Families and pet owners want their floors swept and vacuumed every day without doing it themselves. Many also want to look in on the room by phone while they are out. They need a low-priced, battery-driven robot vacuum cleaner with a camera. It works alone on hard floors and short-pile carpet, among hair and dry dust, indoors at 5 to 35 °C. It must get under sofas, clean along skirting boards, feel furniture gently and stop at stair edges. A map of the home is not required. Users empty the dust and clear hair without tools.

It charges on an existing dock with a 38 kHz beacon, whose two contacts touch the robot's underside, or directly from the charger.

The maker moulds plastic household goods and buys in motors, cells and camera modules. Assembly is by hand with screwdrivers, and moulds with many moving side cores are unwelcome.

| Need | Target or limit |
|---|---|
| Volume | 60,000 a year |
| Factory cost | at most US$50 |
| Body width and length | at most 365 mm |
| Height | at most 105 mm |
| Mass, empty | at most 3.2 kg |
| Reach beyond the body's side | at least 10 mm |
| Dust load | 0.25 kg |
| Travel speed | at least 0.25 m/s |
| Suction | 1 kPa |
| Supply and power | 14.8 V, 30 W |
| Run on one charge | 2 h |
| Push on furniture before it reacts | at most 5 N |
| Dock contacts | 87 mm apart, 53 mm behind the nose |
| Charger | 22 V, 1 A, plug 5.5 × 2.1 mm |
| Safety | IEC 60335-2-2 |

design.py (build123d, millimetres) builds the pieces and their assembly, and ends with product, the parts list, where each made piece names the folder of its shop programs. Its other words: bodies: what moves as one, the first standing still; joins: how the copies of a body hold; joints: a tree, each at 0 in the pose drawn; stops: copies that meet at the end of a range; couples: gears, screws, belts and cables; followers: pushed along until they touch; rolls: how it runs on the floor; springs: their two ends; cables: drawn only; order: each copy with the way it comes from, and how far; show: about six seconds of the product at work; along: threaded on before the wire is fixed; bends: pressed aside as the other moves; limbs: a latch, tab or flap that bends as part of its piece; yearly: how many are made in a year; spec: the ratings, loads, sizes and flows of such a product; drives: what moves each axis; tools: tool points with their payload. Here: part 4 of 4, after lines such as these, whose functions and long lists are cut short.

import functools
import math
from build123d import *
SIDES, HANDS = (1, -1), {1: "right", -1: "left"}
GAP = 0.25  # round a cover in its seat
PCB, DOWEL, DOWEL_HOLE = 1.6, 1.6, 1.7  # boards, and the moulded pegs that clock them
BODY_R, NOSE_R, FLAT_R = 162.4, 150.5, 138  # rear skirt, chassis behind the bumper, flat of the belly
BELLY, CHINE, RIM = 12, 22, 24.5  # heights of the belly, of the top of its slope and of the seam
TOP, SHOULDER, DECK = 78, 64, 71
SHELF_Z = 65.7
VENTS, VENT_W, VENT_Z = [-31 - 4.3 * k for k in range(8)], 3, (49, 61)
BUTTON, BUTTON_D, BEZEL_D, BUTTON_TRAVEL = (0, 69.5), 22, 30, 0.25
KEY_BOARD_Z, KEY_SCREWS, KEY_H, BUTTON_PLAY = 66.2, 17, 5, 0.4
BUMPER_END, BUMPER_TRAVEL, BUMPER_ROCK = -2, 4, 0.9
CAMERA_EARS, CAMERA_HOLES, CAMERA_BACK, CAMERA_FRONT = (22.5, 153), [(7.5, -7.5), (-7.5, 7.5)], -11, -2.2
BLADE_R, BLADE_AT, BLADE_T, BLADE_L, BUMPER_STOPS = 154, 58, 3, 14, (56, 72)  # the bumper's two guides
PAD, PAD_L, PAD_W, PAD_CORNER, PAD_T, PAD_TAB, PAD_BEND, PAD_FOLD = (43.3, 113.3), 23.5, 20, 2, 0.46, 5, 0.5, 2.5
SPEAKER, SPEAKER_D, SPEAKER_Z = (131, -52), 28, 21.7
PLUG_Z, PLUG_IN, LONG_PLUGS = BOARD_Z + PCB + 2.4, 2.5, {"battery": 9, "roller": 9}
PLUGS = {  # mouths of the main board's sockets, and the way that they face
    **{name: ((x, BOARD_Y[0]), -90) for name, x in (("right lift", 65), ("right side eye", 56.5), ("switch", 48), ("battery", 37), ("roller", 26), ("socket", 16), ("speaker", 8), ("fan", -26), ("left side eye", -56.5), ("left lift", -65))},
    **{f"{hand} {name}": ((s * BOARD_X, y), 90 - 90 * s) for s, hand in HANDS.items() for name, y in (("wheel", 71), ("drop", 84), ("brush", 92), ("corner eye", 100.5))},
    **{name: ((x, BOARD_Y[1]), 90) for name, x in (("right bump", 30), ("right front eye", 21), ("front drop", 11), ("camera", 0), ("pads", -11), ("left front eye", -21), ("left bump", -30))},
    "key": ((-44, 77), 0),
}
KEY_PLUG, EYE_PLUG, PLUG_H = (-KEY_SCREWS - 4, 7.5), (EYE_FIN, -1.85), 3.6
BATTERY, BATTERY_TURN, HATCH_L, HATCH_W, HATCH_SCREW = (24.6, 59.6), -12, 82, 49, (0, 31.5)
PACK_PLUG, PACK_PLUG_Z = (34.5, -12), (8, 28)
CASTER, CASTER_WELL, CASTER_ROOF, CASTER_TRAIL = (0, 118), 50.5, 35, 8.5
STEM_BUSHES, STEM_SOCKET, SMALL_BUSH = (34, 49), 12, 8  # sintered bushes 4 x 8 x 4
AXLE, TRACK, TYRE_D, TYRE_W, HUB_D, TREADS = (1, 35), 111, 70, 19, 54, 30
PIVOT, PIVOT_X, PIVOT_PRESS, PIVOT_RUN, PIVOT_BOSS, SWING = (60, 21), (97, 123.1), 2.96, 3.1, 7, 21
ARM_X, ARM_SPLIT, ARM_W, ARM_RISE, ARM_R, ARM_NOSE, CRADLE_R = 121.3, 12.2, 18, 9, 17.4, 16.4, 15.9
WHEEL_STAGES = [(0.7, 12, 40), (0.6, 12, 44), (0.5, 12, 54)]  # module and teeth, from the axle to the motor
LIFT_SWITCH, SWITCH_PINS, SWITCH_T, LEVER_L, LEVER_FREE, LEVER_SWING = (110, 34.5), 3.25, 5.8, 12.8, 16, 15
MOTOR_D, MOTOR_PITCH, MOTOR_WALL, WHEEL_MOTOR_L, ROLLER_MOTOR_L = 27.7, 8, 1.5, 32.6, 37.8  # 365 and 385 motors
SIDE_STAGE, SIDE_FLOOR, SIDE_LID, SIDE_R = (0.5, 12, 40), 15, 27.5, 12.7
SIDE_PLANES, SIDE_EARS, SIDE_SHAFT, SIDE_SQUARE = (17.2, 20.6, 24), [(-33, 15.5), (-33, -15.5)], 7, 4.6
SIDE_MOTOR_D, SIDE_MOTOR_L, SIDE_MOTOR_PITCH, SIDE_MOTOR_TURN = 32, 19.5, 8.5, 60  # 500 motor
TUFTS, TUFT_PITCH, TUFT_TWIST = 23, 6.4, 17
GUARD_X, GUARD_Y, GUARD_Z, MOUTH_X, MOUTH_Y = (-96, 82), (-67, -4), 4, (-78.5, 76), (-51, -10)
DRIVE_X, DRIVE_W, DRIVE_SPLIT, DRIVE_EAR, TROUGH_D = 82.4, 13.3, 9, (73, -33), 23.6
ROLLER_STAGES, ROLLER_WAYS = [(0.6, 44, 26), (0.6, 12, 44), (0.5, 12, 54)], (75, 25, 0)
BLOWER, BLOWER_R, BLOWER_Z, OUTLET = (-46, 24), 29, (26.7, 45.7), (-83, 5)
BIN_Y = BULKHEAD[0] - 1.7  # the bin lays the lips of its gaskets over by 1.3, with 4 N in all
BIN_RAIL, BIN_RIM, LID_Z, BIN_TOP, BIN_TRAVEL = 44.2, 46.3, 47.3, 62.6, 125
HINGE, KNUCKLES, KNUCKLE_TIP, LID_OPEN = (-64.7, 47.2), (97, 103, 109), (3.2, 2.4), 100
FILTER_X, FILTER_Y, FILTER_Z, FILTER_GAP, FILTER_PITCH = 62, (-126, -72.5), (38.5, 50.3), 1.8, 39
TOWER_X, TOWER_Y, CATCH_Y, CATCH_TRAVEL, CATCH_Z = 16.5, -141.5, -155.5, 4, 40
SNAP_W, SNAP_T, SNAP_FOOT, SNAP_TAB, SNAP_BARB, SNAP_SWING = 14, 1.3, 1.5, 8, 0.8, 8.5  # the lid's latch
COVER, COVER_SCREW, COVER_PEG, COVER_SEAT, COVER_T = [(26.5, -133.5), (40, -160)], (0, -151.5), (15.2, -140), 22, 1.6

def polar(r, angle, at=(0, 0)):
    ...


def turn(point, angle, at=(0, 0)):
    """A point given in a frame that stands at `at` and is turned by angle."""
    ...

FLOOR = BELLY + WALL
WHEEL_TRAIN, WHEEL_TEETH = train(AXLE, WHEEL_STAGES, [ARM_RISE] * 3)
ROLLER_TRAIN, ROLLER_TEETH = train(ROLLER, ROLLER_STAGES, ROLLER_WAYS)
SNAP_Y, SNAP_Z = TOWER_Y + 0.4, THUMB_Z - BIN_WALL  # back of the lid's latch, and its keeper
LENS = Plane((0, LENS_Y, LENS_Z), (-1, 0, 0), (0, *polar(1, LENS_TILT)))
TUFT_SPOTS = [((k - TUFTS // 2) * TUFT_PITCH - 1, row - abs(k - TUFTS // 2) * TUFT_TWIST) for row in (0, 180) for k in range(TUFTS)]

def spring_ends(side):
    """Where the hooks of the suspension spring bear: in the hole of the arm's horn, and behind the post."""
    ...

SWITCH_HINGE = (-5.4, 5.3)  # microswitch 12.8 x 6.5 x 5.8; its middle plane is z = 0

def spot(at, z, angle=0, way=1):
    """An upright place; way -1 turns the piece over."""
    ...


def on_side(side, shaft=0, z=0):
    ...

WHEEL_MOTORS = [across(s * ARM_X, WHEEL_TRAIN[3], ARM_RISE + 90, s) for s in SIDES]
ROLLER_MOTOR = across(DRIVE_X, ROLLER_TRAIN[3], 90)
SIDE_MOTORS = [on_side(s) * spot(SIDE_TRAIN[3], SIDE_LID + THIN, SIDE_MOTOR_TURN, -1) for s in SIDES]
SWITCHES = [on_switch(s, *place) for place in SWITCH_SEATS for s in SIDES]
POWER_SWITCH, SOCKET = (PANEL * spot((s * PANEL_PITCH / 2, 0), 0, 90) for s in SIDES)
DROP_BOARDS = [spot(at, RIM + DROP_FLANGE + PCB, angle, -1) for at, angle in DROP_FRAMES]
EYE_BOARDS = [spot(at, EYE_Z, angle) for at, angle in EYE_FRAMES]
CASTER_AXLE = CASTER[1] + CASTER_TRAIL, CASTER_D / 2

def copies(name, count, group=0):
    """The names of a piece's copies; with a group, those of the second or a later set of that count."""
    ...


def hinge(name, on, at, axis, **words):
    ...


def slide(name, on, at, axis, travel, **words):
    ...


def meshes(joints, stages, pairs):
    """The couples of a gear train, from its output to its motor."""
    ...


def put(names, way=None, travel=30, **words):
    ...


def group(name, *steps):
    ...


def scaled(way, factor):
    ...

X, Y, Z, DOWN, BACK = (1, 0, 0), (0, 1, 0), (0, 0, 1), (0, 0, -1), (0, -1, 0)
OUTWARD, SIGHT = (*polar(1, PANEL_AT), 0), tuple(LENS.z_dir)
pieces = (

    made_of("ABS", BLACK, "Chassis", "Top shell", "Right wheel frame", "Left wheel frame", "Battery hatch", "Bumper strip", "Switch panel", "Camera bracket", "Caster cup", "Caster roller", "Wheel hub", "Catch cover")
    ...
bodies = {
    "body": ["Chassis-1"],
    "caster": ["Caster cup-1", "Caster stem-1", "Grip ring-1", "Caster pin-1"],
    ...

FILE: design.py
joints = [
    hinge("caster", "body", (*CASTER, sum(STEM_BUSHES) / 2), Z),
    hinge("caster roller", "caster", (0, *CASTER_AXLE), X),
    *(hinge(name, "body", (DRIVE_X, *at), scaled(X, -1)) for name, at in zip(("roller", "idler", "roller first gear", "roller rotor"), ROLLER_TRAIN)),
    hinge("impeller", "body", (*BLOWER, BLOWER_Z[0]), DOWN),
    hinge("bumper", "body", (0, polar(BLADE_R, BLADE_AT)[1], SHELF_Z), BACK, type="turn-slide", about=list(Z),
          range={"slide": [0, BUMPER_TRAVEL], "turn": [-BUMPER_ROCK, BUMPER_ROCK]}, after={"bumper.slide": BUMPER_TRAVEL / 2}),
    slide("button", "body", (*BUTTON, TOP), DOWN, BUTTON_TRAVEL) | {"range": [-BUTTON_PLAY, BUTTON_TRAVEL]},  # the cap only rests on the plunger, which stays behind in the play
    hinge("rocker", "body", (POWER_SWITCH * Pos(Z=0.75)).position, Plane(POWER_SWITCH).y_dir, range=[0, 22], holds_by=["Power switch-1", "Rocker-1"]),
    slide("catch", "bin", (*COVER_SCREW, CATCH_Z), DOWN, CATCH_TRAVEL),
    slide("bin", "body", (0, BIN_Y, BIN_RAIL), BACK, BIN_TRAVEL, comes_out=True, after={"catch": CATCH_TRAVEL}, holds_by=["Bin catch-1", "Top shell-1"]),
    hinge("lid", "bin", (0, *HINGE), scaled(X, -1), range=[0, LID_OPEN], after={"catch": CATCH_TRAVEL, "bin": BIN_TRAVEL, "snap": SNAP_SWING}, holds_by=["Bin lid-1", "Bin-1"]),
]
limbs = [{"name": "snap", "of": "Bin lid-1", "box": [[-SNAP_W, SNAP_Y - 4, LID_Z + SNAP_FOOT / 2], [SNAP_W, SNAP_Y + SNAP_T + 0.2, BIN_TOP + 0.5]], "at": [0, SNAP_Y + SNAP_T / 2, LID_Z + SNAP_FOOT / 2], "axis": scaled(X, -1), "range": [0, SNAP_SWING]}]
couples = meshes(("roller", "idler", "roller first gear", "roller rotor"), ROLLER_STAGES, [("Idler gear-1", "Roller gear-1"), ("First gear-3", "Idler gear-1"), ("Pinion-3", "First gear-3")])
drives = [
    {"joint": "roller", "by": ["Roller motor-1", "Roller rotor-1"], "rated": 0.07, "peak": 0.3, "speed": 4200},
    {"joint": "impeller", "by": ["Blower-1", "Impeller-1"], "rated": 0.006, "peak": 0.012, "speed": 84000},
]
stops = [
    {"joint": "bumper.slide", "at": 0, "between": ["Bumper-1", "Top shell-1"]},
    {"joint": "bumper.slide", "at": BUMPER_TRAVEL, "between": ["Bumper-1", "Chassis-1"]},
    {"joint": "catch", "at": 0, "between": ["Bin catch-1", "Bin-1"]},
    {"joint": "catch", "at": CATCH_TRAVEL, "between": ["Bin catch-1", "Catch cover-1"]},
]
springs = [{"copy": "Catch spring-1", "from": ["bin", [*COVER_SCREW, COVER_SEAT]], "to": ["catch", [*COVER_SCREW, CATCH_Z]]}]
followers = []
joins = [
    *([a, b, "glue"] for a, b in (("Speaker-1", "Chassis-1"), ("Battery pad-1", "Chassis-1"), ("Top plate-1", "Top shell-1"), ("Button ring-1", "Top plate-1"), ("Camera seal-1", "Camera-1"), ("Bin seal-1", "Bin lid-1"))),
    *([part, "Bumper-1", "glue"] for part in (*copies("Sensor band", 2), "Buffer strip-1", "Lens cover-1")),
    *([seal, "Roller housing-1", "glue"] for seal in ("Dirt gasket-1", "Air gasket-1", "Duct gasket-1", "Ramp gasket-1")),
    ["Blower gasket-1", "Inlet duct-1", "glue"], ["Outlet gasket-1", "Exhaust duct-1", "glue"],
    [*copies("Caster roller", 2), "weld"], ["Inlet lid-1", "Inlet duct-1", "weld"], ["Exhaust lid-1", "Exhaust duct-1", "weld"],
    ["Caster stem-1", "Caster cup-1", "press"], ["Caster pin-1", "Caster cup-1", "press"], ["Grip ring-1", "Caster stem-1", "snap"], *([bush, "Chassis-1", "press"] for bush in copies("Caster bush", 2)),
    ["Pinion-3", "Roller rotor-1", "press"], *([pin, "Drive case-1", "press"] for pin in copies("Drive pin", 2)),
    ["Roller core-1", "Roller rod-1", "overmould"], *([tuft, "Roller core-1", "press"] for tuft in copies("Roller tuft", 2 * TUFTS)),  # each tuft is anchored by a staple that bites into its hole
    ["Roller bush-1", "Bearing block-1", "press"], ["Grip ring-2", "Roller rod-1", "snap"], ["Roller guard-1", "Roller housing-1", "snap"],
    ["Power switch-1", "Switch panel-1", "snap"], ["Key switch-1", "Key board-1", "solder"],
    *([pin, "Bin-1", "press"] for pin in copies("Hinge pin", 2)), ["Filter seal-1", "Bin lid-1", "press"],
    *([part, "Filter frame-1", "glue"] for part in ("Filter seal-1", "Pleated filter-1")),
]
modules = []

for k, (side, hand) in enumerate(HANDS.items()):
    own = lambda name, count=1: copies(name, count, k) if count > 1 else f"{name}-{k + 1}"
    case, cover, frame = (f"{hand.capitalize()} {name}-1" for name in ("arm case", "arm cover", "wheel frame"))
    arm, out, inward = f"{hand} arm", scaled(X, side), scaled(X, -side)
    wheel = [f"{hand} {name}" for name in ("wheel", "second gear", "first gear", "wheel rotor")]
    brush = [f"{hand} {name}" for name in ("brush", "brush last gear", "brush first gear", "brush rotor")]
    last_gear, first_side_gear = own("Side gear", 2)
    bodies |= {
        arm: [case, cover, own("Wheel motor"), *own("Arm screw", 4), *own("Motor screw", 2), *own("Arm pin", 2), *own("Axle bush", 2)],
        wheel[0]: [own("Wheel hub"), own("Tyre"), own("Axle"), own("Axle clip"), own("Axle gear")], wheel[1]: [own("Second gear")], wheel[2]: [own("First gear")], wheel[3]: [own("Wheel rotor"), own("Pinion")],
        brush[0]: [own("Brush hub"), own("Brush gear"), own("Brush screw"), own("Felt washer"), *own("Brush tuft", 3)], brush[1]: [last_gear], brush[2]: [first_side_gear], brush[3]: [own("Side rotor"), own("Side pinion")],
    }
    joints += [hinge(arm, "body", (side * TRACK, *PIVOT), X, range=[0, SWING], lifted=True)]
    joints += [hinge(name, arm, (side * ARM_X, *at), scaled(X, -1)) for name, at in zip(wheel, WHEEL_TRAIN)]
    joints += [hinge(name, "body", on_side(side, shaft, SIDE_PLANES[0]).position, scaled(Z, side)) for shaft, name in enumerate(brush)]
    couples += meshes(wheel, WHEEL_STAGES, [(own("Second gear"), own("Axle gear")), (own("First gear"), own("Second gear")), (own("Pinion"), own("First gear"))])
    couples += meshes(brush, [SIDE_STAGE] * 3, [(last_gear, own("Brush gear")), (first_side_gear, last_gear), (own("Side pinion"), first_side_gear)])
    drives += [
        {"joint": wheel[0], "by": [own("Wheel motor"), own("Wheel rotor")], "rated": 0.22, "peak": 0.8, "speed": 480},
        {"joint": brush[0], "by": [own("Side motor"), own("Side rotor")], "rated": 0.04, "peak": 0.15, "speed": 900},
    ]
    stops += [{"joint": arm, "at": 0, "between": [case, "Chassis-1"]}, {"joint": arm, "at": SWING, "between": [case, frame]}]
    springs += [{"copy": own("Wheel spring"), "from": [arm, list(spring_ends(side)[0])], "to": ["body", list(spring_ends(side)[1])]}]
    for name, number, presser in ((f"{hand} lift lever", k, case), (f"{hand} bump lever", k + 2, "Bumper-1")):
        bodies[name] = [f"Switch lever-{number + 1}"]
        joints += [hinge(name, "body", (SWITCHES[number] * Pos(*SWITCH_HINGE)).position, scaled(Z, -side), range=[0, LEVER_SWING])]
        followers += [{"joint": name, "between": [bodies[name][0], presser], "toward": -1}]
    joins += [[part, case, "press"] for part in (*own("Arm pin", 2), *own("Axle bush", 2))]
    joins += [[a, b, "press"] for a, b in ((own("Pivot pin"), frame), (own("Pinion"), own("Wheel rotor")), (own("Axle"), own("Wheel hub")), (own("Tyre"), own("Wheel hub")), (own("Side pinion"), own("Side rotor")))]
    joins += [[own("Axle clip"), own("Axle"), "snap"], [own("Brush hub"), own("Brush screw"), "snap"]] + [[pin, own("Side case"), "press"] for pin in own("Side pin", 2)] + [[own("Brush hub"), tuft, "overmould"] for tuft in own("Brush tuft", 3)]
    modules += [
        group(f"{hand} tyre", put(own("Wheel hub")), put(own("Tyre"), out)),
        group(f"{hand} wheel module", put(case), put(own("Axle bush", 2)[0], inward), put(own("Axle bush", 2)[1], out), put(own("Arm pin", 2), out),
              put([own("Wheel motor"), own("Wheel rotor")], inward, 50), put(own("Motor screw", 2), out), *(put(own(name), out) for name in ("Pinion", "First gear", "Second gear", "Axle gear")),
              put(own("Axle"), out, 45), put(cover, out), put(own("Arm screw", 4), out), put(f"@{hand} tyre", inward, 45),
              put(own("Axle clip"), path=[scaled(Z, 8 * side), scaled(inward, 20)]), put(frame, DOWN), put(own("Pivot pin"), inward, 50)),
        group(f"{hand} side motor", put(own("Side lid")), put([own("Side motor"), own("Side rotor")], Z), put(copies("Motor screw", 2, k + 3), DOWN), put(own("Side pinion"), DOWN)),
        group(f"{hand} side drive", put(own("Side case")), put(own("Side pin", 2), Z), put(own("Brush gear"), Z), put(last_gear, Z), put(first_side_gear, Z), put(f"@{hand} side motor", Z)),
        group(f"{hand} side brush", put(own("Brush tuft", 3)), put(own("Brush hub"), Z)),
    ]

tufting = [put(tuft, (0, *polar(1, angle)), 20) for tuft, (_, angle) in zip(copies("Roller tuft", 2 * TUFTS), TUFT_SPOTS)]
order = [
    *modules,
    group("caster roller", put("Caster roller-2"), put("Caster roller-1", X)),
    group("caster", put("Caster cup-1"), put("Caster stem-1", Z), put("@caster roller", DOWN), put("Caster pin-1", X, 50), put("Grip ring-1", Z)),
    group("roller drive", put("Drive case-1"), put(copies("Drive pin", 2), X), put(["Roller motor-1", "Roller rotor-1"], scaled(X, -1), 50), put(copies("Motor screw", 2, 2), X),
          *(put(name, X) for name in ("Pinion-3", "First gear-3", "Idler gear-1", "Roller gear-1", "Drive cover-1")), put(copies("Drive screw", 3), X)),
    group("bearing block", put("Bearing block-1"), put("Roller bush-1", X)),
    group("roller", put("Roller rod-1"), put("Roller core-1", X, 180), *tufting, put("Grip ring-2", scaled(X, -1)), put("@bearing block", scaled(X, -1))),
    group("roller head", put("Roller housing-1"), put(["Dirt gasket-1", "Air gasket-1"], BACK), put("Duct gasket-1", Y), put("Ramp gasket-1", path=[[0, 10, 0], [0, 0, -30]]), put("@roller", DOWN, 50), put("@roller drive", X), put("Drive foot screw-1", Z)),
    group("guard", put("Roller guard-1"), put("Scraper-1", Z), put("Scraper clamp-1", Z), put(copies("Guard screw", 4), DOWN)),
    group("inlet", put("Inlet duct-1"), put("Inlet lid-1", Z), put("Blower gasket-1", DOWN)),
    group("exhaust", put("Exhaust duct-1"), put("Exhaust lid-1", Z), put("Outlet gasket-1", DOWN)),
    group("blower", put(["Blower-1", "Impeller-1"]), put(copies("Grommet", 3), Z), put(copies("Sleeve", 3), Z)),
    group("panel", put("Switch panel-1"), put(["Power switch-1", "Rocker-1"], OUTWARD), put("Charging socket-1", OUTWARD), put("Socket nut-1", scaled(OUTWARD, -1))),
    group("key", put("Key board-1"), put(["Key switch-1", "Key plunger-1"], Z)),
    group("top", put("Top shell-1"), put("Top plate-1", Z), put("Button ring-1", Z), put("Button-1", DOWN), put("@key", DOWN), put(copies("Key board screw", 2), DOWN), put("@panel", DOWN)),
    group("camera", put("Camera bracket-1"), put("Camera-1", scaled(SIGHT, -1)), put(copies("Camera screw", 2), scaled(SIGHT, -1)), put("Camera seal-1", SIGHT)),
    group("bumper", put("Bumper-1"), put("Sensor band-1", (1, 1, 0)), put("Sensor band-2", (-1, 1, 0)), put("Buffer strip-1", Y), put("Lens cover-1", SIGHT),
          put("@camera", path=[[0, -9, 0], [0, 0, -40]]), put(copies("Bracket screw", 2), DOWN, 60)),
    group("filter", put("Filter frame-1"), put("Prefilter-1", Z), put("Pleated filter-1", Z), put("Filter seal-1", Z)),
    group("lid", put("Bin lid-1"), put("Bin seal-1", DOWN), put("@filter", DOWN)),
    group("bin", put("Bin-1"), put("Bin catch-1", DOWN, 60), put("Catch spring-1", DOWN), put("Catch cover-1", DOWN), put("Cover screw-1", DOWN), put("@lid", path=[[0, SNAP_BARB + 0.05, 0.1], [0, 0, 30]]), put("Hinge pin-1", X), put("Hinge pin-2", scaled(X, -1))),
    put("Chassis-1"),
    put(copies("Charging pad", 2), DOWN), put("Battery pad-1", DOWN, 50),
    put(copies("Drop window", 3), Z), put(copies("Drop mask", 3), Z), put(copies("Drop board", 3), Z), put(copies("Drop board screw", 3), Z),
    *(put([f"Microswitch-{k}", f"Switch lever-{k}"], Z) for k in range(1, 5)), put(copies("Switch screw", 4), Z),
    put(["@right side drive", "@left side drive"], Z, 60), put(copies("Side drive screw", 6), Z),
    put(copies("Obstacle board", 6), Z), put(copies("Obstacle board screw", 6), Z), put("Speaker-1", Z),
    put("Caster bush-1", DOWN), put("Caster bush-2", Z), put("@caster", DOWN, 60),
    put("@roller head", Z, 60), put(copies("Housing screw", 4), Z),
    put("@blower", Z, 50), put(copies("Blower screw", 3), Z), put(["@inlet", "@exhaust"], Z), put(copies("Duct screw", 4), Z),
    put(["@right wheel module", "@left wheel module"], DOWN, 70), put(copies("Frame screw", 4), DOWN), put(copies("Wheel spring", 2), Z), put(copies("Spring screw", 2), Z),
    put("Bumper leaf-1", Z), put("Leaf screw-1", Z), put("Main board-1", Z), put(copies("Main board screw", 4), Z),
    put("@bin", BACK, BIN_TRAVEL), put("@top", Z, 70), put(copies("Shell screw", 6), DOWN, 60),
    put("@bumper", Z, 70), put("Bumper strip-1", DOWN), put(copies("Strip screw", 6), DOWN),
    put("Battery-1", DOWN, 50),
    put("Battery hatch-1", path=[[*polar(0.8, BATTERY_TURN + 90), -1], [0, 0, -20]], turn={"at": [*turn((0, -HATCH_W / 2), BATTERY_TURN, BATTERY), BELLY], "axis": [*polar(1, BATTERY_TURN), 0], "angle": -20}),
    put("Hatch screw-1", DOWN),
    put("@guard", path=[[0, -1.9, -0.7], [0, 0, -30]], turn={"at": [0, GUARD_Y[1] + GAP, FLOOR], "axis": list(X), "angle": 20}),
    put(copies("Felt washer", 2), DOWN), put(copies("Brush screw", 2), DOWN), put(["@right side brush", "@left side brush"], DOWN),
]


def lead(d, colour, start, route, plug, side=1, pin=0, body="body"):
    """A cable from the place `start`, along its z axis and by the route, into a socket of the main board."""
    at, angle = PLUGS[plug]
    first = [body, list(start.position), list(Plane(start).z_dir)]
    last = ["body", [*turn((-LONG_PLUGS.get(plug, PLUG_IN), pin), angle, at), PLUG_Z], [*polar(-1, angle), 0]]
    return {"d": d, "finish": f"{colour} plastic", "through": [first, *(["body", [side * x, y + 0.7 * pin, z + 0.7 * pin]] for x, y, z in ROUTES[route]), last]}


def leaving(place, at, way):
    return place * Plane(at, z_dir=way).location


ROUTES = {  # on the right side; key and camera have a loop, so that top shell and bumper lift off
    "wheel": [(90, 54, 66), (91, 64, 68), (87, 69, 67)],
    "lift": [(106, 31.5, 68), (96, 31.5, 68), (78, 33, 67), (66, 43, 65)],  # up and inboard, ahead of the mudguard
    "side eye": [(150, 22, 55), (147, 15, 60.8), (143, 10, 61.2), (139, 4, 61.5), (137, -10, 63), (136, -28, 64), (126, -36, 65), (104, -36, 66), (88, -28, 67), (72, 0, 68), (60, 30, 67), (57, 44, 65)],  # round the back of the mudguard
    "drop": [(121, 88, 45), (102, 85, 60), (85, 84, 63)],
    "brush": [(107, 91, 58), (102, 83, 67)],
    "corner eye": [(89, 105, 62), (85, 103, 63), (82, 102, 63)],
    "front eye": [(24, 138, 61), (23, 136, 62), (22, 134, 63)],
    "bump": [(37, 125, 20), (19, 143, 28), (26, 142, 57)],
    "right pad": [(38, 125, 32), (19, 130, 42), (0, 129, 47), (-11, 134, 53), (-11, 136, 61)],
    "left pad": [(41, 128, 32), (26, 142, 50), (15, 137, 60)],
    "front drop": [(3, 146, 41), (4, 144, 44), (8, 139, 56)],
    "camera": [(-4, 137, 67), (-11, 133, 65), (-34, 136, 60), (-45, 130, 48), (-35, 122, 40), (-15, 131, 45), (-8, 138, 53), (-3, 137, 60), (-1, 134, 62)],
    "roller": [(21, 17, 55), (21, 31, 60), (24, 40, 62)],
    "fan": [(-15, 43, 23), (-4, 35, 45), (-21, 40, 62)],
    "battery": [(55, 40, 57), (46, 39, 64), (39, 47, 64)],
    "switch": [(120, -43, 43), (109, -45, 57), (91, -42, 66), (63, -15, 68), (49, 38, 64)],
    "socket": [(119, -54, 40), (95, -51, 56), (58, -25, 64), (19, 35, 66)],
    "speaker": [(118, -55, 37), (95, -56, 54), (52, -32, 61), (11, 25, 66)],
    "key": [(-31, 70, 68), (-27, 53, 63), (-23, 31, 65), (-39, 27, 68), (-45, 41, 68), (-31, 63, 68), (-32, 71, 66), (-38, 76, 64)],
}

# Rails. 14.8 V, 2 A at work and 8.5 A with every drive stalled: pack, JST VH plug and 18 AWG wires (10 A), 10 A fuse, and a MOSFET that the rocker switches, which cuts every drive.
# 5 V, 3 A: TPS5430, for the amplifier and, through a switch, the camera; it shuts off below 11.5 V. 3.3 V, 0.5 A: AMS1117, for the controller, the gyroscope, the encoders and the infrared sensors.
# 22 V, 1 A: pads or socket, through a diode to a CN3704, which charges the pack by itself with 0.8 A to 16.8 V, from flat and with the rocker off, and watches its thermistor.
# Wheel motors: a DRV8870 each, which limits them to 1.5 A; JST PH (2 A); their Hall encoders on timer inputs; cables "wheel". Roller motor: a MOSFET, a shunt and a PTC, 3 A peak; JST VH; "roller".
# Side motors: a MOSFET, a shunt and a PTC each, 0.5 A peak; "brush". Fan: its own driver on 14.8 V, 1 A, with a speed line and a PWM line that is pulled low; "fan".
# Drop and obstacle boards: a steady 3.3 V, a pulsed line for the lamps and an analogue input each, read with the lamps on and off; "drop", "eye".
# The 38 kHz receivers for the dock's beacon and the remote control, one on each obstacle board: digital inputs; "eye". Lift and bump switches and the key: digital inputs; "lift", "bump", "key".
# Camera: 5 V and a serial link; "camera". Speaker: PAM8302A; "speaker". There are no brakes: the bridges short the wheel motors.
PAIR, THREE, FOUR, FIVE = ("red", "black"), ("red", "white", "black"), ("red", "black", "blue", "yellow"), ("red", "black", "blue", "yellow", "white")


def harness(d, colours, place, at, way, spread, route, plug, side=1, body="body"):
    """Wires side by side, from terminals that lie within `spread` of the point `at` of a part."""
    half = (len(colours) - 1) / 2
    return [lead(d, colour, leaving(place, Vector(at) + Vector(spread) * (k / half - 1), way), route, plug, side, (k - half) * (d + 0.1), body) for k, colour in enumerate(colours)]


cables = [
    *harness(1.9, THREE, spot(BATTERY, FLOOR - 0.2, BATTERY_TURN), (*PACK_PLUG, PACK_PLUG_Z[1]), Z, (0, 2.5, 0), "battery", "battery"),  # long enough to draw the plug out of the hatch
    *harness(1.3, PAIR, SOCKET, (0, 0, -13), DOWN, (2, 0, 0), "socket", "socket"),
    *harness(0.7, FOUR, LENS.location, (0, 0, CAMERA_BACK - 3.4), DOWN, (1.9, 0, 0), "camera", "camera", body="bumper"),
    *harness(0.7, FOUR, spot(BUTTON, KEY_BOARD_Z), (*KEY_PLUG, PCB + 1.6), scaled(X, -1), (0, 1.5, 0), "key", "key"),
    *harness(0.7, FOUR, DROP_BOARDS[0], (0, 0, -PLUG_H), DOWN, (1.5, 0, 0), "front drop", "front drop"),
    *harness(0.9, FOUR, spot(BLOWER, FLOOR + 6, 45), (14, 0, 0), X, (0, 0, 1.5), "fan", "fan"),
    *harness(0.9, PAIR, spot(SPEAKER, SPEAKER_Z), (-9, -2, 2.6), Z, (0, -1.5, 0), "speaker", "speaker"),
    *harness(0.9, PAIR, POWER_SWITCH, (2.5, 0, -16.5), DOWN, (2.5, 0, 0), "switch", "switch"),
    *harness(1.6, PAIR, ROLLER_MOTOR, (0, 0, -ROLLER_MOTOR_L - 3.5), DOWN, (MOTOR_D / 3, 0, 0), "roller", "roller"),
]
for k, (side, hand) in enumerate(HANDS.items()):
    cables += [lead(1.3, PAIR[k], spot((side * PAD[0], PAD[1] + PAD_W / 2 - 1), FLOOR + PAD_T), f"{hand} pad", "pads", side, pin=-side)]
    cables += harness(1.2, ("red", "grey", "black"), WHEEL_MOTORS[k], (10.5, 0, -WHEEL_MOTOR_L - 3), X, (0, 2, 0), "wheel", f"{hand} wheel", side, f"{hand} arm")
    cables += harness(0.7, FOUR, DROP_BOARDS[k + 1], (0, 0, -PLUG_H), DOWN, (1.5, 0, 0), "drop", f"{hand} drop", side)
    for board, name in zip(EYE_BOARDS[3 * k:], ("side eye", "corner eye", "front eye")):
        cables += harness(0.7, FIVE, board, (*EYE_PLUG, PCB + PLUG_H), Z, (2, 0, 0), name, f"{hand} {name}", side)
    cables += harness(0.9, PAIR, SWITCHES[k], (-2.54, -3.6, 0.6 * side), scaled(Z, side), (2.54, 0, 0), "lift", f"{hand} lift", side)
    cables += harness(0.9, PAIR, SWITCHES[k + 2], (-2.54, -5, 0), BACK, (2.54, 0, 0), "bump", f"{hand} bump", side)
    for colour, pin in zip(PAIR, SIDES):
        terminal = (SIDE_MOTORS[k] * Pos(pin * side * SIDE_MOTOR_D / 3, 0, -SIDE_MOTOR_L - 3.2)).position
        cables += [lead(1.1, colour, Plane(terminal, z_dir=(side, 0, 0)).location, "brush", f"{hand} brush", side, pin)]


def cleaning(seconds):
    """The angles of the cleaning drives after so many seconds of work."""
    return {drive["joint"]: round(seconds * drive["speed"]) for drive in drives if "wheel" not in drive["joint"]}


show = [
    {"move": {"button": BUTTON_TRAVEL}, "seconds": 0.2},
    {"move": {"button": 0}, "light": True, "seconds": 0.2},
    {"move": {"roll": 80, "caster": 180, **cleaning(0.5)}, "seconds": 0.5, "steady": True},
    {"move": {"roll": 450, **cleaning(2)}, "seconds": 1.5, "steady": True},
    {"move": {"roll": 450 + BUMPER_TRAVEL, "bumper.slide": BUMPER_TRAVEL, **cleaning(2.2)}, "seconds": 0.2, "steady": True},
    {"move": {"roll": 360, "bumper.slide": 0, "caster": 0, **cleaning(3.2)}, "seconds": 1, "steady": True},
    {"move": {"catch": CATCH_TRAVEL}, "seconds": 0.3},
    {"move": {"bin": BIN_TRAVEL}, "seconds": 0.7},
    {"move": {"snap": SNAP_SWING}, "seconds": 0.1},
    {"move": {"lid": LID_OPEN}, "seconds": 0.5},
    {"move": {"lid": 0}, "seconds": 0.4},
    {"move": {"snap": 0}, "seconds": 0.1},
    {"move": {"bin": 0}, "seconds": 0.5},
    {"move": {"catch": 0}, "seconds": 0.2},
]

product = {
    "name": "PST-A3 robot vacuum cleaner with camera",
    "yearly": 60000,
    "pieces": pieces,
    "bodies": bodies,
    "joins": joins,
    "joints": joints,
    "limbs": limbs,
    "stops": stops,
    "couples": couples,
    "followers": followers,
    "springs": springs,
    "bends": [["Bumper leaf-1", "Bumper-1"], ["Dirt gasket-1", "Bin-1"], ["Air gasket-1", "Bin lid-1"]],
    "rolls": {"along": list(Y), "wheels": [["right wheel", "Tyre-1"], ["left wheel", "Tyre-2"], ["caster roller", *copies("Caster roller", 2)]]},
    "drives": drives,
    "tools": [{"on": "Bin-1", "at": [0, sum(FILTER_Y) / 2, RIM], "payload_kg": 0.25}],  # the bin's 0.35 litres under its filter, full of sand and dust
    "cables": cables,
    "order": order,
    "show": show,
    "spec": {
        "grams": 2850,
        "volts": 14.8, "watts": 30, "run_hours": 2,
        "flows": [{"of": "air", "bar": 0.01, "in": [0, MOUTH_Y[1] - 3, GUARD_Z + 4], "out": [14 - BODY_R, VENTS[3], sum(VENT_Z) / 2], "bore": 6}],
    },
}
